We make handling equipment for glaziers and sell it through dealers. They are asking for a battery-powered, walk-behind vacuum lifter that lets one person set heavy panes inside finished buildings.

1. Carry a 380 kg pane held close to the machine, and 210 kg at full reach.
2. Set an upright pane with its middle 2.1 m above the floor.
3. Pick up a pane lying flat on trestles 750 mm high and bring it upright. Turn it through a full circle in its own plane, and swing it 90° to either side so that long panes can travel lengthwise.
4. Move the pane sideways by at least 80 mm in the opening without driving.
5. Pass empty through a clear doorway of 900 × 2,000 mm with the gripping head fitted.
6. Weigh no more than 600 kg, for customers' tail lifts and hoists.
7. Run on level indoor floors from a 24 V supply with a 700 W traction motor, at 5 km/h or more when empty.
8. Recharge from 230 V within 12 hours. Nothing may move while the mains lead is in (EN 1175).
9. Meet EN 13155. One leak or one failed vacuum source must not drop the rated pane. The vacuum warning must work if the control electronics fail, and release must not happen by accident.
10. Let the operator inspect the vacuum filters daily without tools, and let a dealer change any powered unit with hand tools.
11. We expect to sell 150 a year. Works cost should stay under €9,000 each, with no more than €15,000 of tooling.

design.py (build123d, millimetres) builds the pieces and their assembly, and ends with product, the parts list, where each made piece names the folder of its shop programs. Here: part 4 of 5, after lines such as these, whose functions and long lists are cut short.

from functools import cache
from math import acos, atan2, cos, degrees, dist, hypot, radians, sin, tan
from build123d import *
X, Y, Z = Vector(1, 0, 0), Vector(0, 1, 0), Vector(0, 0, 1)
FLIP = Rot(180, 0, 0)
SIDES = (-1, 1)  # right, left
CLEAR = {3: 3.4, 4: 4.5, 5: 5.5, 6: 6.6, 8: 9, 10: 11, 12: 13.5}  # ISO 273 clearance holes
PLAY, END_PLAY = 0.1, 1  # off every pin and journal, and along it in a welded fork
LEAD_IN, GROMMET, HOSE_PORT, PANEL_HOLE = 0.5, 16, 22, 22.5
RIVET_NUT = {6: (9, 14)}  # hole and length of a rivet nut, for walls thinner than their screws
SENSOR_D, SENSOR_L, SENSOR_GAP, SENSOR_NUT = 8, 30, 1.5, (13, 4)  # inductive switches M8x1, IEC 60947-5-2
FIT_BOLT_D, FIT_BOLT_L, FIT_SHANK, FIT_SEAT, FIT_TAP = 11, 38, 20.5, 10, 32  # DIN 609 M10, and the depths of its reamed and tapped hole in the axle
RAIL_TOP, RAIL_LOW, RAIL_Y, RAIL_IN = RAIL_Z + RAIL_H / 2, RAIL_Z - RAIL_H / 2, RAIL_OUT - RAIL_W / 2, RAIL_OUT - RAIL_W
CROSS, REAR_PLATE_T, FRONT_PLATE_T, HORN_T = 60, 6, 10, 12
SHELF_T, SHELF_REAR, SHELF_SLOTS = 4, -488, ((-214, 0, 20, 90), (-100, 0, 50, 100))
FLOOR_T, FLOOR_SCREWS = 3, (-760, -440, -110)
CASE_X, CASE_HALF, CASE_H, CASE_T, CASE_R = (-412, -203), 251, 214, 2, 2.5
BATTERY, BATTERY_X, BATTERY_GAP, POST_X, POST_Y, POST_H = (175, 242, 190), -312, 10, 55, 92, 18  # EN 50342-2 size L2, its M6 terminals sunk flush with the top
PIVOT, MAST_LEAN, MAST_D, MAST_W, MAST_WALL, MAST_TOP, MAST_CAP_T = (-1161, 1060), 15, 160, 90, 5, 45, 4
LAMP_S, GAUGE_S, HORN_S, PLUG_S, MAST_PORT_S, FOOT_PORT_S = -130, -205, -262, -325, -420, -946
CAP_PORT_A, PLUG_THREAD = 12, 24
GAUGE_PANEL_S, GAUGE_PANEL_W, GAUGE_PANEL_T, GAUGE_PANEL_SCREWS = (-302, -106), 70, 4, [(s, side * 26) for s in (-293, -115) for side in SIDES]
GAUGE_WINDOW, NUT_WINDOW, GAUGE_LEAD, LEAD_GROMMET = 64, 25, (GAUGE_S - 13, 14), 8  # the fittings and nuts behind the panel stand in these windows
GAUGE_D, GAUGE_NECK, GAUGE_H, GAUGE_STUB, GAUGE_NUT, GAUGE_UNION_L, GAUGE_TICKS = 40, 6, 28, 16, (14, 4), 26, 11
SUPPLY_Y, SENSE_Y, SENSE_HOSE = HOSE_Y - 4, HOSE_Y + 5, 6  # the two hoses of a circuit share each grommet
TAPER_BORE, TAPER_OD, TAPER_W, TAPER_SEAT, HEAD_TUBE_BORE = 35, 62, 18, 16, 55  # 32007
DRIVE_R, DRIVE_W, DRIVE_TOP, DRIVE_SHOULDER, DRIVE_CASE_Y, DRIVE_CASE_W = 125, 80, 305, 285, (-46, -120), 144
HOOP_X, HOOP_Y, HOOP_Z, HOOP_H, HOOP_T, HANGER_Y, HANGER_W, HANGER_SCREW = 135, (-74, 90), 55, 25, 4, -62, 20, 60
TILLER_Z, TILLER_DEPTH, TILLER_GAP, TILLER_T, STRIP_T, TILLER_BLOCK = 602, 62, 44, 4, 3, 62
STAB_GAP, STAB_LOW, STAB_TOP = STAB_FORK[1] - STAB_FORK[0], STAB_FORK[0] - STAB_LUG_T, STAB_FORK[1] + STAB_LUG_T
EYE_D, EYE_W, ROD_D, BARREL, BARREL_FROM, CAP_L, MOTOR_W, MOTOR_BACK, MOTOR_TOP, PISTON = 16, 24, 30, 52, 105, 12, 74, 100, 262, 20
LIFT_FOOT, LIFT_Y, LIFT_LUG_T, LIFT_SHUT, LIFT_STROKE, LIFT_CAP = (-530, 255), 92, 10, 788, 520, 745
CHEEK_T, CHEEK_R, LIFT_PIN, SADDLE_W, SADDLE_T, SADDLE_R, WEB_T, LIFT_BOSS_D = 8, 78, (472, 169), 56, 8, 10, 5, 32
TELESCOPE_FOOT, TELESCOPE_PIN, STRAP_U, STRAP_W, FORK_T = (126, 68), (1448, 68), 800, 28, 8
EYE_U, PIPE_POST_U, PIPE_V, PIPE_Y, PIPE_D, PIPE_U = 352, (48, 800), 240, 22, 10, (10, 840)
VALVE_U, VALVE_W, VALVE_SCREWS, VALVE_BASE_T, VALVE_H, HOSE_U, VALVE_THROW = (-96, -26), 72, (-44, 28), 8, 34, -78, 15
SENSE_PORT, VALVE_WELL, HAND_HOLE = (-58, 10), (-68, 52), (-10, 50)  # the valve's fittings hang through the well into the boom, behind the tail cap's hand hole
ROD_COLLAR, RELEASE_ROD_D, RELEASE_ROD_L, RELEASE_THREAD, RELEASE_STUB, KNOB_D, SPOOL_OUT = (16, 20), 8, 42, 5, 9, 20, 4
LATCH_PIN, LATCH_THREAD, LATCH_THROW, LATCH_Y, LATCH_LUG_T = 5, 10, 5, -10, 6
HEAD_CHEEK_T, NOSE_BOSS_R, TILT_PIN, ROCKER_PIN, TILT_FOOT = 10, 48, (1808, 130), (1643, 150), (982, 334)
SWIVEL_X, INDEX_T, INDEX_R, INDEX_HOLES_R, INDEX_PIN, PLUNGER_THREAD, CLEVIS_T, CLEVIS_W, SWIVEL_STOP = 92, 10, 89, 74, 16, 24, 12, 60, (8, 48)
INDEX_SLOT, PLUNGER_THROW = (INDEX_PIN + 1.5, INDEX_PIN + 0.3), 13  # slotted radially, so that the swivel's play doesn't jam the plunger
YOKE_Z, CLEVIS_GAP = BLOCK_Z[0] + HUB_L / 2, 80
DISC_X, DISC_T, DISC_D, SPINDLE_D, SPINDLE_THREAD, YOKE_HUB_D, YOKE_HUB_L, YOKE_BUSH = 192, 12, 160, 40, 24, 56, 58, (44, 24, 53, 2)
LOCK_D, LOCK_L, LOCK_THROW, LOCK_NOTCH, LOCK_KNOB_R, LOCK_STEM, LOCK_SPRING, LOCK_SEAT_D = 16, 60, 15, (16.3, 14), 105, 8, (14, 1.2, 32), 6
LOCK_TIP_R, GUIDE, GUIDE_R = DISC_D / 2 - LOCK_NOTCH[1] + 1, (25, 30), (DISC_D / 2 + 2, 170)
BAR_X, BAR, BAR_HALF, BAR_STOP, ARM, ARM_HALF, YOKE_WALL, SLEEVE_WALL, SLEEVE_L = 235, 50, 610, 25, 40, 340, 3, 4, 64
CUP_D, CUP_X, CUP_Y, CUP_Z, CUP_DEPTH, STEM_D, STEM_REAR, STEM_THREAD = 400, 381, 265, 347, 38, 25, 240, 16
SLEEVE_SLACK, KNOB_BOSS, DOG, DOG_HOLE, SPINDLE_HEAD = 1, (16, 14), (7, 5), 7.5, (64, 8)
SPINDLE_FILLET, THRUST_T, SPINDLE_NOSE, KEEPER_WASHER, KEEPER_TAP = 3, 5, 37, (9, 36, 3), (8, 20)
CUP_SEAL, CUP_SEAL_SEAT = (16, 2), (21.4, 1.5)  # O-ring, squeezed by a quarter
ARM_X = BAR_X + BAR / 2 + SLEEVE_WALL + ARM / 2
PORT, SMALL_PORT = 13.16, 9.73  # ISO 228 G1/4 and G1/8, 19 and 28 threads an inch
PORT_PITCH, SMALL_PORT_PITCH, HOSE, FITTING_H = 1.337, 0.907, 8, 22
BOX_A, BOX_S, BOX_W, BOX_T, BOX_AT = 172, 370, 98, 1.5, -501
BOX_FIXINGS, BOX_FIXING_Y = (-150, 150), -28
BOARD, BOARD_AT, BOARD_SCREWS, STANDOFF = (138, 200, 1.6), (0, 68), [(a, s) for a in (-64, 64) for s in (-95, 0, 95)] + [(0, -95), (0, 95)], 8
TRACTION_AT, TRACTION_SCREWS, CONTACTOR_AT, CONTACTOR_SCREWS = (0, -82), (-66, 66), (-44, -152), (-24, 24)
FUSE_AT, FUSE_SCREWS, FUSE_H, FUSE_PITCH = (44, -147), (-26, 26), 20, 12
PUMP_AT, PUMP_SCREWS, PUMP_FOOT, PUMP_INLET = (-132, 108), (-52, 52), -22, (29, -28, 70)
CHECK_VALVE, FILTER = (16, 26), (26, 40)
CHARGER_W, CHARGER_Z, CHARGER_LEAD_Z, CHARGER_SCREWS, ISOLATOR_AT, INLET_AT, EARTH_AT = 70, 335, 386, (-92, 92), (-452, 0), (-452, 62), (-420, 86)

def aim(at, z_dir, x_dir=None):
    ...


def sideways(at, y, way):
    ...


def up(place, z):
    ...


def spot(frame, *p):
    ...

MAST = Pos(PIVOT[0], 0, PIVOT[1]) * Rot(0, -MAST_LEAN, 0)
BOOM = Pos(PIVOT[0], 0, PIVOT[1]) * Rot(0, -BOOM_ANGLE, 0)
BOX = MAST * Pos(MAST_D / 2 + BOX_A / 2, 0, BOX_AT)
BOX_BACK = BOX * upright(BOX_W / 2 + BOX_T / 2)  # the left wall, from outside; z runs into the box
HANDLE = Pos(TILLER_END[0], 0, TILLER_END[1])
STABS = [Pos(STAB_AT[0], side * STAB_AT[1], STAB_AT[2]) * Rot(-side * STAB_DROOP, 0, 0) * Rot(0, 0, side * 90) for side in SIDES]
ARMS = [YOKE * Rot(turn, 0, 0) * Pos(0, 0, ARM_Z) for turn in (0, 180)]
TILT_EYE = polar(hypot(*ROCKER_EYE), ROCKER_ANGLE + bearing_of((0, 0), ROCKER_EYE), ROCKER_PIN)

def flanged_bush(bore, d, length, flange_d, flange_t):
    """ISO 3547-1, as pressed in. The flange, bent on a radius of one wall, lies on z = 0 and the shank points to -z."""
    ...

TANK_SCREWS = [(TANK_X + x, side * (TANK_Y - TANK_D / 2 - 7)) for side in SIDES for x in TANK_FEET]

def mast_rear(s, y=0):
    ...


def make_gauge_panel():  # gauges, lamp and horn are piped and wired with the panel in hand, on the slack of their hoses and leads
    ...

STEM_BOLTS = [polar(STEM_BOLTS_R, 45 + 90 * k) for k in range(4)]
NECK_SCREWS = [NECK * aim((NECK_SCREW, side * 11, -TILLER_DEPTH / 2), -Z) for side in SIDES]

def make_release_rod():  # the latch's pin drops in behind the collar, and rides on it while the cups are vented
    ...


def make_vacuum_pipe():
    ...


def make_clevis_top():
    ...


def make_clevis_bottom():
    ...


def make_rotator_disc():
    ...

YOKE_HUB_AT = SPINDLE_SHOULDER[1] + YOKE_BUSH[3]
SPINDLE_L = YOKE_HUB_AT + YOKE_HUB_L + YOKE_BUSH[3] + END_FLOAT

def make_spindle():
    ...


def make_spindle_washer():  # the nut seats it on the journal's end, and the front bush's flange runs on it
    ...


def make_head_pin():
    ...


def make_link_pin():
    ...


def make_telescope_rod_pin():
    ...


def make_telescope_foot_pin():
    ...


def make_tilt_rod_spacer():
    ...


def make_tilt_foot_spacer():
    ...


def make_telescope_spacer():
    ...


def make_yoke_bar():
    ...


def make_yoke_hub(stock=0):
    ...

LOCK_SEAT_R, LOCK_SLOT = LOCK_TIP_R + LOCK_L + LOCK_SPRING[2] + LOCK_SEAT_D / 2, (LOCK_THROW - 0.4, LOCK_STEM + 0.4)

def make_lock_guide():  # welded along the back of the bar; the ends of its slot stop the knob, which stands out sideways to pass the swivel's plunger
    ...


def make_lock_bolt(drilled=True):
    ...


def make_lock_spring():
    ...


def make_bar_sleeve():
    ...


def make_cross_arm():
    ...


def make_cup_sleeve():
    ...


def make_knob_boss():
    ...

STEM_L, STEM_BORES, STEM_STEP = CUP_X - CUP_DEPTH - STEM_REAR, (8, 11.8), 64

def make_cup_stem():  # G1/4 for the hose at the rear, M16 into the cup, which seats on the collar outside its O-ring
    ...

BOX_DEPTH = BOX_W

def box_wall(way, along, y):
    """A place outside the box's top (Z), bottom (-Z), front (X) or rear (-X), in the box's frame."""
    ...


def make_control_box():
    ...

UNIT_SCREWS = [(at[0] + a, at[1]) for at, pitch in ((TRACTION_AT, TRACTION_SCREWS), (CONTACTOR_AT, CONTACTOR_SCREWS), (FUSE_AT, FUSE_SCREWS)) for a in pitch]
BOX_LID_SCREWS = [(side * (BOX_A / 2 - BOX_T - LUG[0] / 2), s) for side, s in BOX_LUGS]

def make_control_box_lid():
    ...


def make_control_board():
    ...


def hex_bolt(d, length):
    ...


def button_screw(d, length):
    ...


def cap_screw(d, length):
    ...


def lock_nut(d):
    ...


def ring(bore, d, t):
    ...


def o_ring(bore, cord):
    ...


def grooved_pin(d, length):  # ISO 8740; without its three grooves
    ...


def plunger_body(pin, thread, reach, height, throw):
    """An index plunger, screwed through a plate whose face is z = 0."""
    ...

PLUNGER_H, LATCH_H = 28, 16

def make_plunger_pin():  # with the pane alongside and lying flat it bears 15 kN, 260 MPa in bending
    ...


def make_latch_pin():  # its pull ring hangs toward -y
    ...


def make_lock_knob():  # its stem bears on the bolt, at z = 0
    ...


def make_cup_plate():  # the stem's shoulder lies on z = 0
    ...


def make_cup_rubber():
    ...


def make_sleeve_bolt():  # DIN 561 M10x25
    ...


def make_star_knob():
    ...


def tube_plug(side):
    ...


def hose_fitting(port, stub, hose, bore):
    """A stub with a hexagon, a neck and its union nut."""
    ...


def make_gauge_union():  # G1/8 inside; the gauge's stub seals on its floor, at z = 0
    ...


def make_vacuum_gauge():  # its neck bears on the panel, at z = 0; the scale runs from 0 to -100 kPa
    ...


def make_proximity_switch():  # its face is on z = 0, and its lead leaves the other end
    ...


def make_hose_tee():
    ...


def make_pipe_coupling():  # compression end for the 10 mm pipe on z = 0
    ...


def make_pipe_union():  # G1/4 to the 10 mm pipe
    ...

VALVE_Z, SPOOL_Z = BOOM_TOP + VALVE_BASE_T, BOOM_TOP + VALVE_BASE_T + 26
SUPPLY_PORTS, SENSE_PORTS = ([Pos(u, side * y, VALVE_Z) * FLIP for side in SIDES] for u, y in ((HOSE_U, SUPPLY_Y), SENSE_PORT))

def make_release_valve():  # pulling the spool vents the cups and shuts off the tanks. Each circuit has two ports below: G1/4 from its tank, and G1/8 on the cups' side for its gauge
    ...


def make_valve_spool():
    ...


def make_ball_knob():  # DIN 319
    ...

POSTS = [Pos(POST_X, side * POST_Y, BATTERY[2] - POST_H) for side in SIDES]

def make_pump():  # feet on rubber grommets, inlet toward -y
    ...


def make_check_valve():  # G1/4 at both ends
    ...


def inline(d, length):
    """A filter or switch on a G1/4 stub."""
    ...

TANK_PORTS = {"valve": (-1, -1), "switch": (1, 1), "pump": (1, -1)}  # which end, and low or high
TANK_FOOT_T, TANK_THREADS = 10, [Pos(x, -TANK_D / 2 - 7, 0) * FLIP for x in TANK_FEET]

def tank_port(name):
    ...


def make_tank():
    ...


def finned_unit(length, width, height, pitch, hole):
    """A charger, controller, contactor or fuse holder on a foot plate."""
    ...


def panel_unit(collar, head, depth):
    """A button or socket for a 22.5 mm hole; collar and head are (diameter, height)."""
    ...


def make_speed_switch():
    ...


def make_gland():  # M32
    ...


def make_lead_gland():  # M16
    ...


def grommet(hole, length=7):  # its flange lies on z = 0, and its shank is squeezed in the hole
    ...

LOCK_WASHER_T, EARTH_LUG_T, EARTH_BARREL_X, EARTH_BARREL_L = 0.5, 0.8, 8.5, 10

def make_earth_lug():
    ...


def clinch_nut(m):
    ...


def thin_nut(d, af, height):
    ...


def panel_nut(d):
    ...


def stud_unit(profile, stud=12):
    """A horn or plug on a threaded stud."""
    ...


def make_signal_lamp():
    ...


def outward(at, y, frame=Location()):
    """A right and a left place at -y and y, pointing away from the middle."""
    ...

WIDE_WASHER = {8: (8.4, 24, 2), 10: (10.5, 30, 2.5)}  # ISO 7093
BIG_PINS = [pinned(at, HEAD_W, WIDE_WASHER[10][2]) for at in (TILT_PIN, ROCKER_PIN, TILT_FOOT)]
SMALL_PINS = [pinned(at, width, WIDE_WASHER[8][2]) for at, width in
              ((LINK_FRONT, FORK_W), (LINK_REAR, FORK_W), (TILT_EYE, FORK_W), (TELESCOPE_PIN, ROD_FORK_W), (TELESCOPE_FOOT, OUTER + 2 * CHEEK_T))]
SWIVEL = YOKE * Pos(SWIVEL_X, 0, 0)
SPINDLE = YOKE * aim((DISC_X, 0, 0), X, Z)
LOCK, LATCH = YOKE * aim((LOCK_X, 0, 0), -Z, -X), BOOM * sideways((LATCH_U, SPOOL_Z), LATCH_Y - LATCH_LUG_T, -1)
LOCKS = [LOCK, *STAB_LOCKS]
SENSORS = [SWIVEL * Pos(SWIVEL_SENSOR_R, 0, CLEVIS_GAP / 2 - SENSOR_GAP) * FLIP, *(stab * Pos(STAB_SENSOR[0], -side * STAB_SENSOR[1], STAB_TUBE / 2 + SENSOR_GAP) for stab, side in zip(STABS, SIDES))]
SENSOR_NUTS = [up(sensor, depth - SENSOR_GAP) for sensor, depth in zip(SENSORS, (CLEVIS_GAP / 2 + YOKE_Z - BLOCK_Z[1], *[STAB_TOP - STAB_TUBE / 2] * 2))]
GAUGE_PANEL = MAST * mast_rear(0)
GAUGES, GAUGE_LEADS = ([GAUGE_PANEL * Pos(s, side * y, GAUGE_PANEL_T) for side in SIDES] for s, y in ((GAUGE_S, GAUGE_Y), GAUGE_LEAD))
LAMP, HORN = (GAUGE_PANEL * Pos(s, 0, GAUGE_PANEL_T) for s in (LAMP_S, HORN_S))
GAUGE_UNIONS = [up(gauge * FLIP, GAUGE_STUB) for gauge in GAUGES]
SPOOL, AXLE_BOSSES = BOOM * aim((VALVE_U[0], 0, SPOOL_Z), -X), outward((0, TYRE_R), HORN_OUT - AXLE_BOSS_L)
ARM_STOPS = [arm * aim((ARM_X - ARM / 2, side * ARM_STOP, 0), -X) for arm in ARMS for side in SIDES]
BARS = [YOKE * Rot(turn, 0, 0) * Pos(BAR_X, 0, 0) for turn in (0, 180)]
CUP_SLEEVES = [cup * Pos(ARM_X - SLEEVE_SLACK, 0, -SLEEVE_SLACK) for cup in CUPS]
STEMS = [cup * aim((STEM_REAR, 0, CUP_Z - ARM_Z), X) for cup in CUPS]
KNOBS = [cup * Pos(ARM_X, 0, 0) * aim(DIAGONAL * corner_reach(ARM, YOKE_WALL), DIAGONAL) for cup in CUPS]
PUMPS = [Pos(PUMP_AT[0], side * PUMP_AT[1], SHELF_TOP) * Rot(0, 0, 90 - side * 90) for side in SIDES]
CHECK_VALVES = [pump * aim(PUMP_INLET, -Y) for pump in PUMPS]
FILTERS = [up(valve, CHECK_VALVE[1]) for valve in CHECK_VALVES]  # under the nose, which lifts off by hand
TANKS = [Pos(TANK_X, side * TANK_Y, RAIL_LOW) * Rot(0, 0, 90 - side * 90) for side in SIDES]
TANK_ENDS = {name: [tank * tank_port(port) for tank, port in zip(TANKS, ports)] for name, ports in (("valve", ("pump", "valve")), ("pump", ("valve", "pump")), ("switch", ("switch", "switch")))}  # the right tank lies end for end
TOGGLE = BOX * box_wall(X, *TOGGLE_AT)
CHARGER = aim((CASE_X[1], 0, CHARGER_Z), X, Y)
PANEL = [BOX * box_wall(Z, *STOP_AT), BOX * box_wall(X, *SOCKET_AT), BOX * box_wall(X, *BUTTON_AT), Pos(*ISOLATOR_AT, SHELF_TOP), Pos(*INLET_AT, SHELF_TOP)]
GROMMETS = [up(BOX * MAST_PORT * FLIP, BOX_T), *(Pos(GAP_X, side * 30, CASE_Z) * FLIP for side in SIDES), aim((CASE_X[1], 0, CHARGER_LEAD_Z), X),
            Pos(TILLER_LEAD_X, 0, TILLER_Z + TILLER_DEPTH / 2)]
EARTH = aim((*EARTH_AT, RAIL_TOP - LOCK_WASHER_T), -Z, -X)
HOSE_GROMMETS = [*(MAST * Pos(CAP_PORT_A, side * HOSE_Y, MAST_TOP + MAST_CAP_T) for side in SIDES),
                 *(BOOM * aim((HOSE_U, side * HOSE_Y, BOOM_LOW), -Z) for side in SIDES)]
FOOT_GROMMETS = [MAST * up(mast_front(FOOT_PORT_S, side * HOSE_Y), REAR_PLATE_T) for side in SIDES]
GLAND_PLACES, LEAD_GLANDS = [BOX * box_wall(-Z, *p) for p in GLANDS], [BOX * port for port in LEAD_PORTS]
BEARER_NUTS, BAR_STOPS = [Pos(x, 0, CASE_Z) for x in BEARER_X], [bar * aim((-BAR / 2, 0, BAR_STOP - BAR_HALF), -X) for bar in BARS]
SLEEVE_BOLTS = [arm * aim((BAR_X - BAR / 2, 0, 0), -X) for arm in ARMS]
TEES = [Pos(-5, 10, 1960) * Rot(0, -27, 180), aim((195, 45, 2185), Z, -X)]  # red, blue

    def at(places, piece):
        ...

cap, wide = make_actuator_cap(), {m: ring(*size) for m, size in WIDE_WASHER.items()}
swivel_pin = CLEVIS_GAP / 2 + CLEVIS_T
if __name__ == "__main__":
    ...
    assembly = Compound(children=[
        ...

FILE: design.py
        *at([pin[0] for pin in SMALL_PINS[:2]], make_link_pin()),  # Link pin
        SMALL_PINS[2][0] * make_link_pin(),  # Tilt rod pin-1
        BIG_PINS[2][0] * make_head_pin(),  # Tilt foot pin-1
        SMALL_PINS[3][0] * make_telescope_rod_pin(),  # Telescope rod pin-1
        SMALL_PINS[4][0] * make_telescope_foot_pin(),  # Telescope foot pin-1
        *at([pin[1] for pin in SMALL_PINS] + [up(stab, STAB_TOP) for stab in STABS], wide[8]),  # Pin washer
        *at([pin[2] for pin in SMALL_PINS] + [up(stab, STAB_TOP + WIDE_WASHER[8][2]) for stab in STABS], button_screw(8, 16)),  # Pin screw
        *at(outward(TILT_EYE, EYE_W / 2 + END_PLAY / 4, BOOM), make_tilt_rod_spacer()),  # Tilt rod spacer
        *at(outward(TILT_FOOT, EYE_W / 2 + END_PLAY / 4, BOOM), make_tilt_foot_spacer()),  # Tilt foot spacer
        *at(outward(TELESCOPE_FOOT, EYE_W / 2 + END_PLAY / 4, BOOM), make_telescope_spacer()),  # Telescope spacer
        # swivel, rotator and yoke
        up(SWIVEL, CLEVIS_GAP / 2) * make_clevis_top(),  # Clevis top-1
        up(SWIVEL, -swivel_pin) * make_clevis_bottom(),  # Clevis bottom-1
        SPINDLE * make_rotator_disc(),  # Rotator disc-1
        SPINDLE * make_spindle(),  # Spindle-1
        SWIVEL * Pos(INDEX_HOLES_R, 0, swivel_pin) * plunger_body(INDEX_PIN, PLUNGER_THREAD, CLEVIS_T, PLUNGER_H, PLUNGER_THROW),  # Plunger body-1
        SWIVEL * Pos(INDEX_HOLES_R, 0, swivel_pin) * make_plunger_pin(),  # Plunger pin-1
        up(SPINDLE, SPINDLE_L) * make_spindle_washer(),  # Spindle washer-1
        up(SPINDLE, SPINDLE_L + THRUST_T) * lock_nut(SPINDLE_THREAD),  # Spindle nut-1
        up(SPINDLE, SPINDLE_L + SPINDLE_NOSE) * ring(*KEEPER_WASHER),  # Keeper washer-1
        up(SPINDLE, SPINDLE_L + SPINDLE_NOSE + KEEPER_WASHER[2]) * button_screw(8, 16),  # Keeper screw-1
        up(SPINDLE, YOKE_HUB_AT) * make_yoke_hub(),  # Yoke hub-1
        *at([up(SPINDLE, YOKE_HUB_AT) * FLIP, up(SPINDLE, YOKE_HUB_AT + YOKE_HUB_L)], flanged_bush(SPINDLE_D, *YOKE_BUSH)),  # Yoke bush
        *at(BARS, make_yoke_bar()),  # Yoke bar
        LOCK * make_lock_guide(),  # Lock guide-1
        *at(LOCKS, make_lock_bolt()),  # Lock bolt
        *at([lock * sideways((0, LOCK_KNOB_R), (LOCK_D - PLAY) / 2, 1) for lock in LOCKS], make_lock_knob()),  # Lock knob
        *at([up(lock, LOCK_TIP_R + LOCK_L) for lock in LOCKS], make_lock_spring()),  # Lock spring
        *at([lock * sideways((0, LOCK_SEAT_R), -GUIDE[1] / 2, 1) for lock in LOCKS], grooved_pin(LOCK_SEAT_D, GUIDE[1])),  # Spring seat
        *at([up(bar * FLIP, BAR_HALF) for bar in BARS], tube_plug(BAR)),  # Bar plug
        *at(BAR_STOPS, button_screw(6, 16)),  # Bar stop
        *at([arm * Pos(BAR_X - SLEEVE_SLACK, 0, 0) for arm in ARMS], make_bar_sleeve()),  # Bar sleeve
        *at(SLEEVE_BOLTS, make_sleeve_bolt()),  # Sleeve bolt
        *at([arm * Pos(ARM_X, 0, 0) for arm in ARMS], make_cross_arm()),  # Cross arm
        *at([place for arm in ARMS for place in outward((ARM_X, 0), ARM_HALF, arm)], tube_plug(ARM)),  # Arm plug
        *at(ARM_STOPS, cap_screw(6, 16)),  # Arm stop
        *at(CUP_SLEEVES, make_cup_sleeve()),  # Cup sleeve
        *at([up(knob, 3.5) for knob in KNOBS] + [up(bolt, 2 * SLEEVE_SLACK) for bolt in SLEEVE_BOLTS], make_knob_boss()),  # Knob boss
        *at(KNOBS, make_star_knob()),  # Star knob
        *at(STEMS, make_cup_stem()),  # Cup stem
        *at([up(stem, STEM_L) for stem in STEMS], make_cup_plate()),  # Cup plate
        *at([up(stem, STEM_L) for stem in STEMS], make_cup_rubber()),  # Cup rubber
        *at([up(stem, STEM_L + CUP_SEAL_SEAT[1] / 2) for stem in STEMS], o_ring(*CUP_SEAL)),  # Cup seal
        # vacuum
        *at([stem * FLIP for stem in STEMS] + TANK_ENDS["pump"] + TANK_ENDS["valve"] + [BOOM * port for port in SUPPLY_PORTS], hose_fitting(PORT, 9, HOSE, 6)),  # Hose fitting
        *at([BOOM * port for port in SENSE_PORTS], hose_fitting(SMALL_PORT, 7, SENSE_HOSE, 0.5)),  # Sense fitting
        *at(TEES, make_hose_tee()),  # Hose tee
        *at([BOOM * aim((PIPE_U[0], side * PIPE_Y, PIPE_V), X) for side in SIDES], make_vacuum_pipe()),  # Vacuum pipe
        *at([BOOM * aim((PIPE_U[1], side * PIPE_Y, PIPE_V), X) for side in SIDES], make_pipe_coupling()),  # Pipe coupling
        *at([BOOM * aim((VALVE_U[1], side * PIPE_Y, PIPE_V), X) for side in SIDES], make_pipe_union()),  # Pipe union
        BOOM * make_release_valve(),  # Release valve-1
        SPOOL * make_valve_spool(),  # Valve spool-1
        up(SPOOL, SPOOL_OUT) * make_release_rod(),  # Release rod-1
        up(SPOOL, SPOOL_OUT + RELEASE_ROD_L) * make_ball_knob(),  # Release knob-1
        LATCH * plunger_body(LATCH_PIN, LATCH_THREAD, LATCH_LUG_T, LATCH_H, LATCH_THROW),  # Latch body-1
        LATCH * make_latch_pin(),  # Latch pin-1
        *at([BOOM * Pos(VALVE_SCREWS[0], side * VALVE_SCREWS[1], VALVE_Z + VALVE_H) for side in SIDES], cap_screw(5, 40)),  # Valve screw
        *at(PUMPS, make_pump()),  # Vacuum pump
        *at([pump * Pos(x, PUMP_FOOT, 4) for pump in PUMPS for x in PUMP_SCREWS], button_screw(4, 8)),  # Pump screw
        *at(CHECK_VALVES, make_check_valve()),  # Check valve
        *at(TANKS, make_tank()),  # Vacuum tank
        *at([Pos(*p, RAIL_LOW - FLOOR_T) * FLIP for p in TANK_SCREWS], button_screw(5, 12)),  # Tank screw
        *at(FILTERS, inline(*FILTER)),  # Vacuum filter
        *at(TANK_ENDS["switch"], inline(24, 40)),  # Vacuum switch
        GAUGE_PANEL * make_gauge_panel(),  # Gauge panel-1
        *at([GAUGE_PANEL * Pos(*p, GAUGE_PANEL_T) for p in GAUGE_PANEL_SCREWS], button_screw(5, 10)),  # Panel screw
        *at(GAUGES, make_vacuum_gauge()),  # Vacuum gauge
        *at([up(gauge * FLIP, GAUGE_PANEL_T) for gauge in GAUGES], thin_nut(SMALL_PORT, *GAUGE_NUT)),  # Gauge nut
        *at(GAUGE_UNIONS, make_gauge_union()),  # Gauge union
        *at(GAUGE_LEADS, grommet(LEAD_GROMMET)),  # Lead grommet
        # electrics
        BOX_BACK * make_control_box(),  # Control box-1
        up(BOX_BACK, BOX_DEPTH) * make_control_box_lid(),  # Control box lid-1
        *at([BOX_BACK * Pos(*p, BOX_DEPTH + BOX_T) for p in BOX_LID_SCREWS], button_screw(4, 8)),  # Lid screw
        *at([up(BOX * box_wall(-X, s, BOX_FIXING_Y) * FLIP, BOX_T) for s in BOX_FIXINGS], hex_bolt(5, 8)),  # Box bolt
        BOX_BACK * Pos(*BOARD_AT, STANDOFF) * make_control_board(),  # Control board-1
        *at([BOX_BACK * Pos(*BOARD_AT) * Pos(*p) for p in BOARD_SCREWS], ring(3, 4.2, STANDOFF)),  # Standoff
        *at([BOX_BACK * Pos(*BOARD_AT) * Pos(*p, STANDOFF + BOARD[2]) for p in BOARD_SCREWS], button_screw(3, 6)),  # Board screw
        BOX_BACK * Pos(*TRACTION_AT, BOX_T) * finned_unit(116, 84, 42, TRACTION_SCREWS, 4),  # Traction controller-1
        BOX_BACK * Pos(*CONTACTOR_AT, BOX_T) * finned_unit(36, 28, 74, CONTACTOR_SCREWS, 4),  # Main contactor-1
        BOX_BACK * Pos(*FUSE_AT, BOX_T) * finned_unit(40, 3 * FUSE_PITCH, FUSE_H, FUSE_SCREWS, 4),  # Board fuse-1
        *at([BOX_BACK * Pos(*p) * FLIP for p in UNIT_SCREWS], button_screw(4, 6)),  # Unit screw
        PANEL[0] * panel_unit((28, 6), (38, 16), 45),  # Stop button-1
        PANEL[1] * panel_unit((36, 8), (32, 28), 24),  # Pendant socket-1
        PANEL[2] * panel_unit((30, 8), (28, 16), 36),  # Start button-1
        TOGGLE * make_speed_switch(),  # Speed switch-1
        up(TOGGLE * FLIP, BOX_T) * panel_nut(12),  # Switch nut-1
        *at(SENSORS, make_proximity_switch()),  # Proximity switch
        *at(SENSOR_NUTS, thin_nut(SENSOR_D, *SENSOR_NUT)),  # Proximity nut
        PANEL[3] * panel_unit((40, 10), (26, 26), 49),  # Isolator-1
        PANEL[4] * panel_unit((36, 6), (30, 16), 30),  # Mains inlet-1
        *at([up(place * FLIP, wall) for place, wall in zip(PANEL, [BOX_T] * 3 + [SHELF_T] * 2)], panel_nut(22)),  # Panel nut
        up(EARTH, -LOCK_WASHER_T) * ring(4.3, 8, LOCK_WASHER_T),  # Earth lock washer-1
        EARTH * make_earth_lug(),  # Earth lug-1
        up(EARTH, EARTH_LUG_T) * button_screw(4, 6),  # Earth screw-1
        *at(GLAND_PLACES, make_gland()),  # Gland
        *at([up(place * FLIP, BOX_T) for place in GLAND_PLACES], panel_nut(32)),  # Gland nut
        *at(LEAD_GLANDS, make_lead_gland()),  # Lead gland
        *at([up(place * FLIP, BOX_T) for place in LEAD_GLANDS], panel_nut(16)),  # Lead gland nut
        *at(GROMMETS, grommet(GROMMET)),  # Grommet
        *at(HOSE_GROMMETS, grommet(HOSE_PORT)),  # Hose grommet
        *at(FOOT_GROMMETS, grommet(HOSE_PORT, REAR_PLATE_T + MAST_WALL + 2)),  # Foot grommet
        *at([CHARGER * Pos(y, 0, -CASE_T) * FLIP for y in CHARGER_SCREWS], clinch_nut(5)),  # Clinch nut
        CHARGER * finned_unit(164, CHARGER_W, 56, CHARGER_SCREWS, CLEAR[5]),  # Charger-1
        *at([CHARGER * Pos(y, 0, 5) for y in CHARGER_SCREWS], button_screw(5, 10)),  # Charger screw
        LAMP * make_signal_lamp(),  # Signal lamp-1
        HORN * stud_unit([(20, 0), (20, 22, 4)]),  # Horn-1
        *at([up(place * FLIP, GAUGE_PANEL_T) for place in (LAMP, HORN)], panel_nut(12)),  # Alarm nut
        MAST * mast_rear(PLUG_S) * stud_unit([(17, 0), (17, 12), (15, 12), (15, 62, 6)], PLUG_THREAD),  # Drive plug-1
    ])

    # ---- Pieces
    def made(material, finish, *names):
        return {name: {"folder": name.lower().replace(" ", "_"), "material": material, "finish": finish} for name in names}

    def bought(name, finish, material, grams, *threads):
        return {"bought": name, "finish": finish, "material": material, "grams": grams, **({"threads": list(threads)} if threads else {})}

    def standard(name, *uses):
        return {use: {"bought": name, **({"finish": ZINC} if name.startswith(("ISO7380", "ISO4762")) else {})} for use in uses}

    def male(d, pitch, start, end):
        return {"male": True, "d": d, "pitch": pitch, "from": [0, 0, start], "to": [0, 0, end]}

    def female(d, pitch, place, depth):
        return {"male": False, "d": d, "pitch": pitch, "from": list(place.position), "to": list(spot(place, 0, 0, -depth))}

    def actuator(job, name, rod_grams):
        return {f"{job} motor": bought(name, BLACK, "aluminium A380", 3900), f"{job} tube": bought(name, "#e4e6e7 paint", "aluminium 6063-T6", rod_grams * 3 // 4),
                f"{job} cap": bought(name, BLACK, "PA6-GF30", 60), f"{job} rod": bought(name, "stainless steel", "stainless steel 304", rod_grams)}

    GREY, LIGHT, ZINC, BLACK, WHITE = "#b3b7ba paint", "#d0d2d4 paint", "zinc steel", "#1c1c1e plastic", "#eeeeec paint"
    S355, S235, DC01, PIN_STEEL = "structural steel S355", "mild steel S235", "steel DC01", "alloy steel 42CrMo4"
    DRIVE_UNIT = "drive wheel unit 24 V 700 W, DC motor with 24:1 gearbox and spring-applied brake, wheel 250 x 80"
    TILLER_HEAD = "tiller head with butterfly throttle 0-5 V and belly switch"
    FRONT_WHEEL, CUP = "puncture-proof wheel 345 x 88 on a steel rim", "suction cup 400 mm, EPDM on an aluminium plate, with a wire screen in its port"
    SHIFT_UNIT, VALVE = "linear actuator 24 V 5 A, 4.5 kN, 100 mm stroke, 8 mm/s, self-locking, with end switches", "two-circuit 3/2 slide valve G1/4 with detent and gauge ports"
    PLUNGER, TAPER = "index plunger, hardened 16 mm pin, M24x2", "taper roller bearing 32007, 35 x 62 x 18, greased, with a sealing lip"
    RING_PLUNGER, CATCH = "index plunger with pull ring, 5 mm pin, M10x1", "toggle catch with wire loop"
    port_stub, panel_thread = male(PORT, PORT_PITCH, 0, -9), male(22, 1.5, 0, -12)
    pieces = {
        **made(S355, GREY, "Rail", "Cross tube", "Rear plate", "Front plate", "Anchor fork", "Axle horn", "Axle boss", "Bumper bar", "Catch keeper", "Lift lug", "Stabiliser upper lug", "Stabiliser lower lug", "Shelf", "Bearer",
               "Mast", "Mast cap", "Pivot boss", "Weight carrier", "Weight peg", "Head tube", "Tiller block", "Tiller side", "Stabiliser arm", "Stabiliser sleeve", "Stabiliser end", "Stabiliser guide"),
        **made(DC01, GREY, "Battery box", "Battery box front", "Battery box back", "Battery lid", "Deck cover", "Floor plate", "Nose cover", "Nose side", "Mudguard", "Tiller top", "Tiller belly"), **made(S235, GREY, "Lid lug", "Gauge panel"),
        **made(S355, LIGHT, "Outer boom", "Tail cap", "Collar plate", "Collar side", "Boom cheek", "Saddle web", "Lift boss", "Lifting eye", "Pipe post", "Valve base", "Latch lug", "Strap block", "Inner boom", "Head cheek", "Rod fork"),
        **made(S235, LIGHT, "Saddle"), **made(DC01, LIGHT, "Pendant holder", "Actuator strap"), **made(DC01, WHITE, "Control box", "Control box lid"), **made(S235, "#c8081f paint", "Counterweight"),
        **made(S355, ZINC, "Steering stem", "Stem flange", "Shift arm", "Shift fork", "Wheel washer", "Bearing spacer", "Dust cap", "Rocker", "Hub", "Curved link", "Tilt ear", "Block front", "Index plate", "Clevis top", "Clevis bottom", "Rotator disc", "Spindle",
               "Spindle washer", "Yoke hub", "Yoke bar", "Lock guide", "Bar sleeve", "Cross arm", "Cup sleeve", "Knob boss", "Cup stem", "Release rod", "Link spacer", "Tilt rod spacer", "Tilt foot spacer", "Telescope spacer"),
        **made(S235, ZINC, "Wheel hoop", "Hoop hanger", "Battery clamp"),
        **made(PIN_STEEL, "chrome", "Axle"), **made(PIN_STEEL, ZINC, "Pivot pin", "Head pin", "Swivel pin", "Link pin", "Telescope rod pin", "Telescope foot pin", "Stabiliser pin", "Lock bolt"),
        "Tilt rod pin": made(PIN_STEEL, ZINC, "Link pin")["Link pin"], "Tilt foot pin": made(PIN_STEEL, ZINC, "Head pin")["Head pin"],
        **made("stainless steel 304", "stainless steel", "Lock spring"), **made("acetal (POM)", "white plastic", "Mouth pad", "Tail pad", "Roller"),
        **made("stainless steel 304", "stainless steel", "Vacuum pipe", "Pad shim"), **made("FR4", "green plastic", "Control board"),
        # Screws are of class 8.8 or better; those without a lock nut are set with threadlocker.
        **standard("ISO4017 M12x35", "Weight bolt"), **standard("ISO4017 M16x35", "Wheel bolt"), **standard("ISO4017 M10x20", "Pivot bolt", "Head bolt"),
        **standard("ISO4017 M6x16", "Hoop bolt"), **standard("ISO4762 M6x16", "Arm stop"), **standard("ISO7089 M8", "Tiller washer"),
        **standard("ISO4017 M6x12", "Terminal bolt"), **standard("ISO4017 M5x8", "Box bolt"), **standard("ROD M6x220", "Battery rod"), **standard("ISO4762 M10x30", "Stem screw"), **standard("ISO4762 M5x40", "Valve screw"),
        **standard("ISO7380 M8x20", "Tiller screw"), **standard("ISO7380 M8x16", "Hanger screw", "Pin screw", "Keeper screw"), **standard("ISO7380 M6x16", "Deck screw", "Floor screw", "Bar stop", "Neck screw"),
        **standard("ISO7380 M6x14", "Mouth screw"), **standard("ISO7380 M6x12", "Strap screw"), **standard("ISO7380 M5x12", "Tank screw"),
        **standard("ISO7380 M5x10", "Charger screw", "Sensor screw", "Panel screw"), **standard("ISO7380 M5x8", "Holder screw"), **standard("ISO7380 M4x8", "Lid screw", "Pump screw"),
        **standard("ISO7380 M4x6", "Unit screw", "Catch screw", "Earth screw"), **standard("ISO7380 M3x6", "Board screw"), **standard("ISO10642 M5x10", "Pad screw"),
        **standard("ISO7040 M6", "Battery nut", "Hoop nut"), **standard("ISO7040 M12", "Lift nut"), **standard("ISO10511 M24x2", "Spindle nut"),
        **standard("CLINCH M5", "Clinch nut"), **standard("CLINCH M4", "Catch nut"), **standard("STANDOFF M3x8", "Standoff"), **standard("ORING 16x2", "Cup seal"),
        "Rivet nut": bought("rivet nut M6, flush head", ZINC, S235, 3.6, female(6, 1, Pos(0, 0, 7 - RIVET_NUT[6][1]), 7)),
        **{name: bought(f"grooved pin ISO 8740 {size}", "steel", "steel C45", grams) for name, size, grams in (("Steering stop", "16 x 40", 62), ("Swivel stop", "8 x 20", 8), ("Stabiliser stop", "8 x 28", 11),
                                                                                                                  ("Nose peg", "8 x 18", 7), ("Spring seat", "6 x 30", 7))},
        # The bushes run dry and need no greasing; the swivel's bear most, 45 MPa at the rated load
        **{name: bought(f"PTFE-lined wrapped {size}, ISO 3547", "tin", DC01, grams) for name, size, grams in (
            ("Axle bush", "bush 45 x 50 x 45", 125), ("Link bush", "bush 20 x 23 x 20", 15), ("Head bush", "flanged bush 25 x 28 x 21.5", 24), ("Pivot bush", "flanged bush 30 x 34 x 26", 46),
            ("Yoke bush", "flanged bush 40 x 44 x 26", 62))},
        "Axle wiper": bought("rod wiper 45 x 55 x 7", "black rubber", "rubber NBR", 6),
        "Sleeve bolt": bought("set screw with hexagon head and dog point DIN 561 M10 x 25", ZINC, "steel C45", 20, male(10, 1.5, 0, 20)),
        **standard("BEARING 6205", "Wheel bearing inner", "Wheel bearing outer"),
        "Weight washer": bought("washer ISO 7094 size 12", ZINC, S235, 43), "Head washer": bought("washer ISO 7093 size 10", ZINC, S235, 12), "Pin washer": bought("washer ISO 7093 size 8", ZINC, S235, 6),
        "Pivot washer": bought("washer 10.5 x 40 x 3", ZINC, S235, 28), "Keeper washer": bought("washer 9 x 36 x 3", ZINC, S235, 22),
        "Lift pin": bought("shoulder screw ISO 7379 16 x 45, M12", "blackened steel", PIN_STEEL, 120, male(12, 1.75, -45, -63)),
        "Roller pin": bought("shoulder screw ISO 7379 16 x 30, M12", "blackened steel", PIN_STEEL, 96, male(12, 1.75, -30, -48)),
        "Shift pin": bought("shoulder screw ISO 7379 12 x 30, M10", "blackened steel", PIN_STEEL, 53, male(10, 1.5, -30, -46)),
        "Shift arm bolt": bought("hexagon fit bolt DIN 609 M10 x 38, class 8.8, shank 11 k6", "blackened steel", "steel C45", 37, male(10, 1.5, -FIT_SHANK, -FIT_BOLT_L)),
        "Thumb screw": bought("knurled thumb screw M4 x 10", BLACK, "PA6", 5, male(4, 0.7, 0, -10)),
        "Star knob": bought("star knob 52 mm with an M10 dog-point stud", BLACK, "PA6-GF30", 55, male(10, 1.5, 0, 28)),
        "Lock knob": bought("knob 16 mm on a steel stem with an M6 stud", BLACK, "steel C45", 17, male(6, 1, 0, -12)),
        "Release knob": bought("ball knob DIN 319, 20 mm, M5", BLACK, "bakelite", 6, female(RELEASE_THREAD, 0.8, Pos(0, 0, 2) * FLIP, 9)),
        "Stem nut": bought("self-locking slotted nut GUK M35x1.5", ZINC, "steel C45", 65, female(TAPER_BORE, 1.5, Pos(0, 0, 11), 11)),
        "Steering bearing cone": bought(TAPER, "steel", "bearing steel 100Cr6", 150), "Steering bearing cup": bought(TAPER, "steel", "bearing steel 100Cr6", 75),
        "Wheel rim": bought(FRONT_WHEEL, "#c4c7ca paint", DC01, 3200), "Tyre": bought(FRONT_WHEEL, "#2a2a2a rubber", "rubber NR", 4800),
        "Drive housing": bought(DRIVE_UNIT, "#18181a paint", "cast iron", 21000, *(female(10, 1.5, Pos(*p, DRIVE_TOP), 22) for p in STEM_BOLTS),
                                *(female(8, 1.25, Pos(side * HANGER_SCREW, HANGER_Y, DRIVE_SHOULDER), 16) for side in SIDES)),
        "Drive wheel": bought(DRIVE_UNIT, "#202020 rubber", "cast iron", 6000),
        "Tiller head": bought(TILLER_HEAD, BLACK, "PA6-GF30", 1100, *(female(6, 1, up(HANDLE.inverse() * place, -STRIP_T), 15) for place in NECK_SCREWS)),
        "Tiller head cover": bought(TILLER_HEAD, "#8f939c plastic", "ABS", 200), "Right throttle": bought(TILLER_HEAD, "#f58a12 plastic", "PA6", 40),
        "Left throttle": bought(TILLER_HEAD, "#f58a12 plastic", "PA6", 40), "Belly button": bought(TILLER_HEAD, "#d8242c plastic", "PA6", 40),
        **actuator("Lift", "linear actuator 24 V 12 A, 12 kN, 520 mm stroke, 8 mm/s, with brake, end switches, overload cut-out and Hall pulses", 2000),
        **actuator("Telescope", "linear actuator 24 V 12 A, 12 kN, 500 mm stroke, 8 mm/s, with brake, end switches, overload cut-out and Hall pulses", 1900),
        **actuator("Tilt", "linear actuator 24 V 12 A, 20 kN, 340 mm stroke, 4.5 mm/s, with brake, end switches, overload cut-out and Hall pulses", 1300),
        "Shift actuator": bought(SHIFT_UNIT, BLACK, "aluminium A380", 1700), "Shift rod": bought(SHIFT_UNIT, "stainless steel", "stainless steel 304", 250),
        "Plunger body": bought(PLUNGER, ZINC, "steel C45", 75, male(PLUNGER_THREAD, 2, 0, -CLEVIS_T)), "Plunger pin": bought(PLUNGER, "blackened steel", "steel C45", 110),
        "Latch body": bought(RING_PLUNGER, ZINC, "steel C45", 8, male(LATCH_THREAD, 1, 0, -LATCH_LUG_T)), "Latch pin": bought(RING_PLUNGER, "stainless steel", "stainless steel 303", 9),
        "Cup plate": bought(CUP, "aluminium", "aluminium 6061-T6", 2400, female(STEM_THREAD, 2, Pos(0, 0, 4) * FLIP, 17)), "Cup rubber": bought(CUP, "#8391a5 rubber", "rubber EPDM", 1250),
        "Bar plug": bought("tube plug 50 x 50", BLACK, "LDPE", 14), "Arm plug": bought("tube plug 40 x 40", "#8c9091 plastic", "LDPE", 9),
        "Nose catch": bought(CATCH, ZINC, DC01, 30), "Catch loop": bought(CATCH, ZINC, DC01, 20),
        "Hose fitting": bought(f"hose fitting G1/4 with sealing ring, for {HOSE} mm hose", "nickel", "brass C360", 28, port_stub),
        "Sense fitting": bought(f"hose fitting G1/8 with sealing ring and 0.5 mm restrictor, for {SENSE_HOSE} mm hose", "nickel", "brass C360", 19, male(SMALL_PORT, SMALL_PORT_PITCH, 0, -7)),
        "Gauge union": bought(f"gauge union G1/8 with sealing ring, for {SENSE_HOSE} mm hose", "nickel", "brass C360", 22, female(SMALL_PORT, SMALL_PORT_PITCH, Pos(0, 0, -7) * FLIP, 7)),
        "Gauge nut": bought("lock nut G1/8", "nickel", "brass C360", 3, female(SMALL_PORT, SMALL_PORT_PITCH, Pos(0, 0, GAUGE_NUT[1]), GAUGE_NUT[1])),
        "Hose tee": bought("hose tee 8 mm", "nickel", "brass C360", 45),
        "Pipe coupling": bought("quick coupling, 10 mm compression to 8 mm hose", "brass", "brass C360", 95), "Pipe union": bought("compression union G1/4 to 10 mm", "brass", "brass C360", 55, port_stub),
        "Release valve": bought(VALVE, BLACK, "aluminium 6061-T6", 420, *(female(PORT, PORT_PITCH, aim((VALVE_U[1], side * PIPE_Y, PIPE_V), X), 11) for side in SIDES),
                                *(female(PORT, PORT_PITCH, port, 11) for port in SUPPLY_PORTS), *(female(SMALL_PORT, SMALL_PORT_PITCH, port, 9) for port in SENSE_PORTS)),
        "Valve spool": bought(VALVE, "blackened steel", "stainless steel 303", 35, female(RELEASE_THREAD, 0.8, Pos(0, 0, SPOOL_OUT - 2), 10)),
        "Vacuum pump": bought("diaphragm vacuum pump 24 V 60 W, 30 l/min, on rubber feet", "#2c2f33 paint", "aluminium A380", 1300, female(PORT, PORT_PITCH, aim(PUMP_INLET, -Y), 11)),
        "Check valve": bought("check valve G1/4", "brass", "brass C360", 40, port_stub, female(PORT, PORT_PITCH, Pos(0, 0, CHECK_VALVE[1]), 11)),
        "Vacuum filter": bought("vacuum filter G1/4 with a clear bowl", "white plastic", "PA6", 35, port_stub),
        "Vacuum switch": bought("vacuum switch G1/4, 24 V, closes at -80 kPa and opens at -75", "brass", "brass C360", 70, port_stub),
        "Vacuum tank": bought("vacuum reservoir 0.75 l", "aluminium", "aluminium 6061-T6", 520, *(female(PORT, PORT_PITCH, tank_port(name), 10) for name in TANK_PORTS),
                              *(female(5, 0.8, place, TANK_FOOT_T) for place in TANK_THREADS)),
        "Vacuum gauge": bought("vacuum gauge 40 mm, G1/8, with two 24 V contacts that close at -20 and -70 kPa", "chrome", "stainless steel 304", 80, male(SMALL_PORT, SMALL_PORT_PITCH, 0, -GAUGE_STUB)),
        "Battery": bought("sealed lead-acid battery 12 V 62 Ah, size L2", "#26282b plastic", "PP", 19000, *(female(6, 1, up(post, POST_H), 14) for post in POSTS)),
        "Main fuse": bought("battery terminal fuse holder, with fuses of 100 A (main) and 15 A (charger)", "#b01c1c plastic", "PA6-GF30 V0", 60), "Cable lug": bought("tubular cable lug 16 mm2, M6", "tin", "copper", 10),
        "Traction controller": bought("traction controller 24 V 90 A with brake output, enable and fast inputs", "#33363a paint", "aluminium A380", 600, *(female(4, 0.7, Pos(x, 0, 5), 5) for x in TRACTION_SCREWS)),
        "Main contactor": bought("two-pole contactor 100 A, coil 24 V 7 W", BLACK, "PBT-GF30 V0", 220, *(female(4, 0.7, Pos(x, 0, 5), 5) for x in CONTACTOR_SCREWS)),
        "Board fuse": bought("three-way fuse holder, with fuses of 50 A (traction), 40 A (actuators) and 15 A (pumps, logic and alarms)", BLACK, "PA6-GF30 V0", 60, *(female(4, 0.7, Pos(x, 0, 5), 5) for x in FUSE_SCREWS)),
        "Stop button": bought("emergency stop switch 22 mm, 24 V 6 A, normally closed", "#e0303a plastic", "PA6", 60, panel_thread),
        "Pendant socket": bought("7-pole socket with plug", BLACK, "PA6", 50, panel_thread), "Start button": bought("push switch 22 mm, 24 V 3 A", "#e6c619 plastic", "PA6", 35, panel_thread),
        "Speed switch": bought("toggle switch 12 mm with a boot, 24 V 3 A", BLACK, "PA6", 15, male(12, 1, 0, -10)), "Switch nut": bought("panel nut M12x1", BLACK, "PA6", 1, female(12, 1, Pos(0, 0, 5), 5)),
        "Proximity switch": bought("inductive proximity switch M8x1 x 30, 24 V, PNP, flush, range 2 mm", "nickel", "stainless steel 303", 9, male(SENSOR_D, 1, 0, SENSOR_L)),
        "Proximity nut": bought("lock nut M8x1", "nickel", "brass C360", 3, female(SENSOR_D, 1, Pos(0, 0, SENSOR_NUT[1]), SENSOR_NUT[1])),
        "Alarm nut": bought("panel nut M12x1.5", BLACK, "PA6", 1, female(12, 1.5, Pos(0, 0, 5), 5)),
        "Isolator": bought("battery isolator switch 24 V 100 A", "#c01818 plastic", "PA6-GF30 V0", 130, panel_thread),
        "Mains inlet": bought("mains inlet 230 V, three poles, with fuse, cap and a 24 V switch that the plug opens", "#2456a6 plastic", "PA6-GF30 V0", 45, panel_thread),
        "Earth lock washer": bought("serrated lock washer DIN 6798 A 4.3", ZINC, S235, 0.14), "Earth lug": bought("angled ring terminal 1.5 mm2, M4", "tin", "copper", 1),
        "Panel nut": bought("panel nut M22x1.5", BLACK, "PA6", 3, female(22, 1.5, Pos(0, 0, 5), 5)),
        "Gland": bought("multi-hole cable gland M32", "#d9dad6 plastic", "PA6", 35, male(32, 1.5, 0, -10)), "Gland nut": bought("gland nut M32x1.5", "#d9dad6 plastic", "PA6", 5, female(32, 1.5, Pos(0, 0, 5), 5)),
        "Lead gland": bought("cable gland M16", BLACK, "PA6", 7, male(16, 1.5, 0, -8)), "Lead gland nut": bought("gland nut M16x1.5", BLACK, "PA6", 2, female(16, 1.5, Pos(0, 0, 5), 5)),
        **{name: bought("edge protector, cut to length", "black rubber", "rubber EPDM", 4) for name in ("Deck trim", "Battery slot trim", "Pump slot trim")},
        "Charger": bought("battery charger 230 V to 24 V 8 A, double insulated, with a drive-inhibit contact that opens on the mains", "#1585c8 plastic", "PC-ABS V0", 1100),
        **{name: bought(f"push-in grommet for a {hole} mm hole", "black rubber", "rubber EPDM", 2) for name, hole in (("Grommet", GROMMET), ("Hose grommet", HOSE_PORT), ("Lead grommet", LEAD_GROMMET))},
        "Tail plug": bought(f"blind grommet for a {HAND_HOLE[1]} mm hole", "black rubber", "rubber EPDM", 8),
        "Foot grommet": bought(f"long push-in grommet for a {HOSE_PORT} mm hole", "black rubber", "rubber EPDM", 3),
        "Signal lamp": bought("signal lamp 24 V 2 W on a bracket", "#d8dadb plastic", "PC", 90, male(12, 1.5, 0, -10)), "Horn": bought("piezo horn 5 to 30 V, 2 W at 24 V", "#e6e6e4 plastic", "ABS", 45, male(12, 1.5, 0, -10)),
        "Load sensor": bought("load-measuring pin 16 x 45, M12, 15 kN, with amplifier, 5 V", "blackened steel", "stainless steel 420", 135, male(12, 1.75, -45, -63)),
        "Drive plug": bought("12-pole plug and socket, 24 V 5 A", BLACK, "PA6-GF30 V0", 120, male(PLUG_THREAD, 1.5, 0, -10)),
        "Pendant": bought("cabled pendant, 10 keys, with magnet", "#d5d7d8 plastic", "ABS", 380),
    }

    # ---- Bodies
    def n(name, *numbers):
        """Copies of a piece: n("Rail", 2) is the first two, n("Rail", 2, 4) the second to the fourth."""
        first, last = numbers if len(numbers) == 2 else (1, *(numbers or (1,)))
        return [f"{name}-{k}" for k in range(first, last + 1)]

    def one(*names):
        return [f"{name}-1" for name in names]

    TEE_BODIES = ("red tee", "blue tee")  # they hang on their hoses
    HANDS = ((1, "right", -1), (2, "left", 1))
    bodies = {
        "chassis": one("Mast"),
        "nose": one("Nose cover", "Nose catch") + [copy for name in ("Nose side", "Mudguard", "Catch screw", "Catch nut") for copy in n(name, 2)], "catch loop": one("Catch loop"),
        "axle": one("Axle", "Shift arm", "Shift fork", "Shift rod") + ["Shift pin-2"] + n("Shift arm bolt", 2) + n("Wheel bearing inner", 4) + n("Bearing spacer", 2) + n("Wheel washer", 2) + n("Wheel bolt", 2),
        "steering": one("Drive housing", "Steering stem", "Stem flange", "Steering stop", "Dust cap", "Stem nut", "Wheel hoop", "Tiller block", "Tiller top", "Tiller belly", "Tiller head",
                        "Tiller head cover", "Right throttle", "Left throttle", "Belly button")
        + n("Stem screw", 4) + ["Grommet-5"]
        + [copy for name in ("Steering bearing cone", "Hoop hanger", "Hanger screw", "Hoop bolt", "Hoop nut", "Tiller side", "Tiller screw", "Tiller washer", "Neck screw") for copy in n(name, 2)],
        "drive wheel": one("Drive wheel"),
        "boom": one("Outer boom", "Tail cap", "Tail plug", "Saddle", "Lifting eye", "Valve base", "Strap block", "Actuator strap", "Pendant holder", "Pendant", "Pivot pin", "Pivot washer", "Pivot bolt",
                    "Telescope motor", "Telescope tube", "Telescope cap", "Telescope foot pin", "Release valve", "Latch lug", "Latch body") + ["Pin washer-5", "Pin screw-5"] + n("Lift pin", 2) + n("Mouth pad", 4) + n("Pad shim", 4) + n("Mouth screw", 8)
        + n("Saddle web", 4) + n("Hose grommet", 3, 4) + n("Hose fitting", 9, 10) + n("Sense fitting", 2)
        + [copy for name in ("Collar plate", "Collar side", "Boom cheek", "Lift boss", "Pipe post", "Strap screw", "Holder screw", "Telescope spacer", "Vacuum pipe", "Pipe coupling", "Pipe union", "Valve screw")
           for copy in n(name, 2)],
        "valve spool": one("Valve spool", "Release rod", "Release knob"), "latch pin": one("Latch pin"),
        "inner boom": one("Inner boom", "Telescope rod", "Telescope rod pin", "Tilt foot pin") + n("Tail pad", 4) + n("Pad shim", 5, 8) + n("Pad screw", 8) + ["Pin washer-4", "Pin screw-4"]
        + n("Head washer", 3) + n("Head bolt", 3) + [copy for name in ("Head cheek", "Rod fork", "Head pin", "Tilt foot spacer") for copy in n(name, 2)],
        **{body: [f"Hose tee-{k}"] for k, body in enumerate(TEE_BODIES, 1)},
        "rocker": one("Hub", "Tilt rod pin") + ["Link pin-2"] + n("Rocker", 2) + n("Head bush", 2) + n("Tilt rod spacer", 2) + n("Link spacer", 3, 4) + n("Pin washer", 2, 3) + n("Pin screw", 2, 3),
        "link": one("Curved link") + n("Link bush", 2),
        "tilt barrel": one("Tilt motor", "Tilt tube", "Tilt cap"), "tilt rod": one("Tilt rod"),
        "head": one("Block front", "Index plate", "Link pin", "Pin washer", "Pin screw", "Proximity switch", "Proximity nut") + n("Tilt ear", 2) + n("Hub", 2, 3) + n("Head bush", 3, 6) + n("Swivel stop", 2) + n("Link spacer", 2),
        "clevis": one("Clevis top", "Clevis bottom", "Rotator disc", "Spindle", "Swivel pin", "Plunger body", "Spindle washer", "Spindle nut", "Keeper washer", "Keeper screw") + ["Head washer-4", "Head bolt-4"],
        "swivel plunger": one("Plunger pin"),
        "yoke": one("Yoke hub", "Lock guide", "Lock spring", "Spring seat") + n("Rivet nut", 13, 18) + n("Knob boss", 6)
        + [copy for name in ("Yoke bush", "Yoke bar", "Bar plug", "Bar stop", "Bar sleeve", "Sleeve bolt", "Cross arm") for copy in n(name, 2)]
        + [copy for name in ("Arm plug", "Arm stop", "Cup sleeve", "Star knob", "Cup stem", "Cup seal", "Cup plate", "Cup rubber", "Hose fitting") for copy in n(name, 4)],
        "rotator bolt": one("Lock bolt", "Lock knob"),
    }
    for k, hand, side in HANDS:
        bodies |= {
            f"{hand} wheel": [f"Wheel rim-{k}", f"Tyre-{k}"] + n("Wheel bearing outer", 2 * k - 1, 2 * k),
            f"{hand} stabiliser": [f"{name}-{k}" for name in ("Stabiliser arm", "Stabiliser sleeve", "Stabiliser end", "Roller pin", "Stabiliser guide")] + [f"Lock spring-{k + 1}", f"Spring seat-{k + 1}"],
            f"{hand} roller": [f"Roller-{k}"], f"{hand} bolt": [f"Lock bolt-{k + 1}", f"Lock knob-{k + 1}"],
            f"{hand} lift barrel": [f"Lift {part}-{k}" for part in ("motor", "tube", "cap")], f"{hand} lift rod": [f"Lift rod-{k}"],
        }

    # ---- Joins; all welds are MAG fillets, TIG on the sheet; the cups come with their rubber bonded on
    def each(how, these, those):
        """Joins one copy to several, or two lists pair by pair."""
        these, those = ([names] if isinstance(names, str) else names for names in (these, those))
        return [[these[k % len(these)], those[k % len(those)], how] for k in range(max(len(these), len(those)))]

    def weld(these, those):
        return each("weld", these, those)

    rails, horns, carriers, tiller_sides, ears = (n(name, 2) for name in ("Rail", "Axle horn", "Weight carrier", "Tiller side", "Tilt ear"))
    joins = [
        *(join for copy in n("Cross tube", 2) + one("Rear plate", "Front plate", "Shelf") for join in weld(copy, rails)), *weld("Rear plate-1", ["Cross tube-1", "Mast-1"]),
        *weld(horns, rails), *weld(horns, n("Axle boss", 2)), *weld("Bumper bar-1", horns + one("Catch keeper")), *weld("Cross tube-2", n("Lift lug", 2)), *weld(rails, n("Lift lug", 3, 4)),
        *weld(rails, n("Stabiliser upper lug", 2) + n("Stabiliser lower lug", 2)), *weld("Shelf-1", n("Bearer", 2)), *weld("Battery box-1", n("Bearer", 2) + one("Battery box front", "Battery box back")),
        *weld("Battery box back-1", "Lid lug-1"), *weld(one("Front plate", "Shift arm"), one("Anchor fork", "Shift fork")),
        *weld("Mast-1", one("Mast cap", "Pivot boss") + carriers), *weld("Head tube-1", carriers), *weld(carriers, n("Weight peg", 4)), *weld("Control box-1", n("Lid lug", 2, 7)),
        *weld("Nose cover-1", n("Nose side", 2)), *weld(n("Nose side", 2), n("Mudguard", 2)), *weld("Tail cap-1", "Latch lug-1"), *weld("Yoke bar-1", "Lock guide-1"), *weld("Stem flange-1", "Steering stem-1"),
        *(join for copy in one("Tiller block", "Tiller top", "Tiller belly") for join in weld(copy, tiller_sides)),
        *weld(n("Stabiliser arm", 2), n("Stabiliser sleeve", 2) + n("Stabiliser end", 2) + n("Stabiliser guide", 2)),
        *weld("Outer boom-1", one("Tail cap", "Saddle", "Lifting eye", "Valve base", "Strap block") + [copy for name in ("Collar plate", "Collar side", "Boom cheek", "Lift boss", "Pipe post") for copy in n(name, 2)]),
        *(join for copy in one("Outer boom", "Saddle") for join in weld(copy, n("Saddle web", 4))),
        *weld("Inner boom-1", n("Head cheek", 2) + n("Rod fork", 2)), *weld("Hub-1", n("Rocker", 2)),
        *(join for copy in ("Hub-2", "Block front-1", "Index plate-1") for join in weld(copy, ears)), *weld("Hub-3", ears), *weld("Index plate-1", ["Hub-3", "Block front-1"]),
        *weld("Rotator disc-1", one("Clevis top", "Clevis bottom", "Spindle")), *weld("Yoke hub-1", n("Yoke bar", 2)), *weld(n("Bar sleeve", 2), n("Cross arm", 2) + n("Knob boss", 5, 6)),
        *weld(n("Cup sleeve", 4), n("Knob boss", 4) + n("Cup stem", 4)),
        *each("press", n("Axle boss", 2), n("Axle bush", 2)), *each("press", "Pivot boss-1", n("Pivot bush", 2)), *each("press", "Curved link-1", n("Link bush", 2)),
        *(join for k in (1, 2) for join in each("press", f"Axle boss-{k}", n("Axle wiper", 2 * k - 1, 2 * k))), *each("press", horns, n("Nose peg", 4)),
        *each("press", one("Lock guide") + n("Stabiliser guide", 2), n("Spring seat", 3)), ["Tail cap-1", "Tail plug-1", "press"], *each("press", "Gauge panel-1", n("Lead grommet", 2)),
        *(join for k in (1, 2, 3) for join in each("press", f"Hub-{k}", n("Head bush", 2 * k - 1, 2 * k))), *each("press", "Yoke hub-1", n("Yoke bush", 2)),
        *(join for k in (1, 2) for join in each("press", f"Wheel rim-{k}", n("Wheel bearing outer", 2 * k - 1, 2 * k)) + each("press", f"Cross arm-{k}", n("Arm plug", 2 * k - 1, 2 * k))),
        *each("press", "Head tube-1", n("Steering bearing cup", 2)), *each("press", one("Stem flange", "Steering stem"), one("Steering stop", "Steering bearing cone")), *each("press", "Index plate-1", n("Swivel stop", 2)),
        *each("press", n("Stabiliser upper lug", 2), n("Stabiliser stop", 2)), *each("press", n("Yoke bar", 2), n("Bar plug", 2)), *each("press", "Control box-1", n("Standoff", 8)),
        *each("crimp", n("Vacuum pipe", 2), n("Pipe union", 2) + n("Pipe coupling", 2)),  # compression rings
        *each("crimp", rails, n("Rivet nut", 10)), *each("crimp", n("Bearer", 2) + n("Yoke bar", 2), n("Rivet nut", 11, 14)),
        *(join for k in (1, 2) for join in each("crimp", f"Cross arm-{k}", n("Rivet nut", 2 * k + 13, 2 * k + 14))),
        *each("press", "Nose cover-1", n("Catch nut", 2)), *each("press", "Shelf-1", one("Battery slot trim", "Pump slot trim")), ["Deck cover-1", "Deck trim-1", "press"],
        ["Control box-1", "Grommet-1", "press"], *each("press", "Battery box-1", n("Grommet", 2, 3)), *each("press", "Battery box front-1", n("Clinch nut", 2) + ["Grommet-4"]),
        ["Tiller top-1", "Grommet-5", "press"], *each("press", "Outer boom-1", n("Hose grommet", 3, 4)), *each("press", "Mast cap-1", n("Hose grommet", 2)),
        *(join for copy in one("Rear plate", "Mast") for join in each("press", copy, n("Foot grommet", 2))),
        *each("glue", n("Cup rubber", 4), n("Cup plate", 4)), ["Pendant-1", "Pendant holder-1", "magnet"],
    ]

    # ---- Joints
    def hinge(name, on, moves, at, axis, **more):
        return {"name": name, "type": "hinge", "on": on, "moves": moves, "at": list(at), "axis": list(axis), **more}

    def slide(name, on, moves, at, axis, travel, **more):
        return {**hinge(name, on, moves, at, axis, **more), "type": "slide", "range": travel}

    def on_boom(p, y=0):
        return spot(BOOM, p[0], y, p[1])

    def lift_angle(length):
        foot, arm = dist(PIVOT, LIFT_FOOT), hypot(*LIFT_PIN)
        return degrees(acos((foot**2 + arm**2 - length**2) / (2 * foot * arm)))
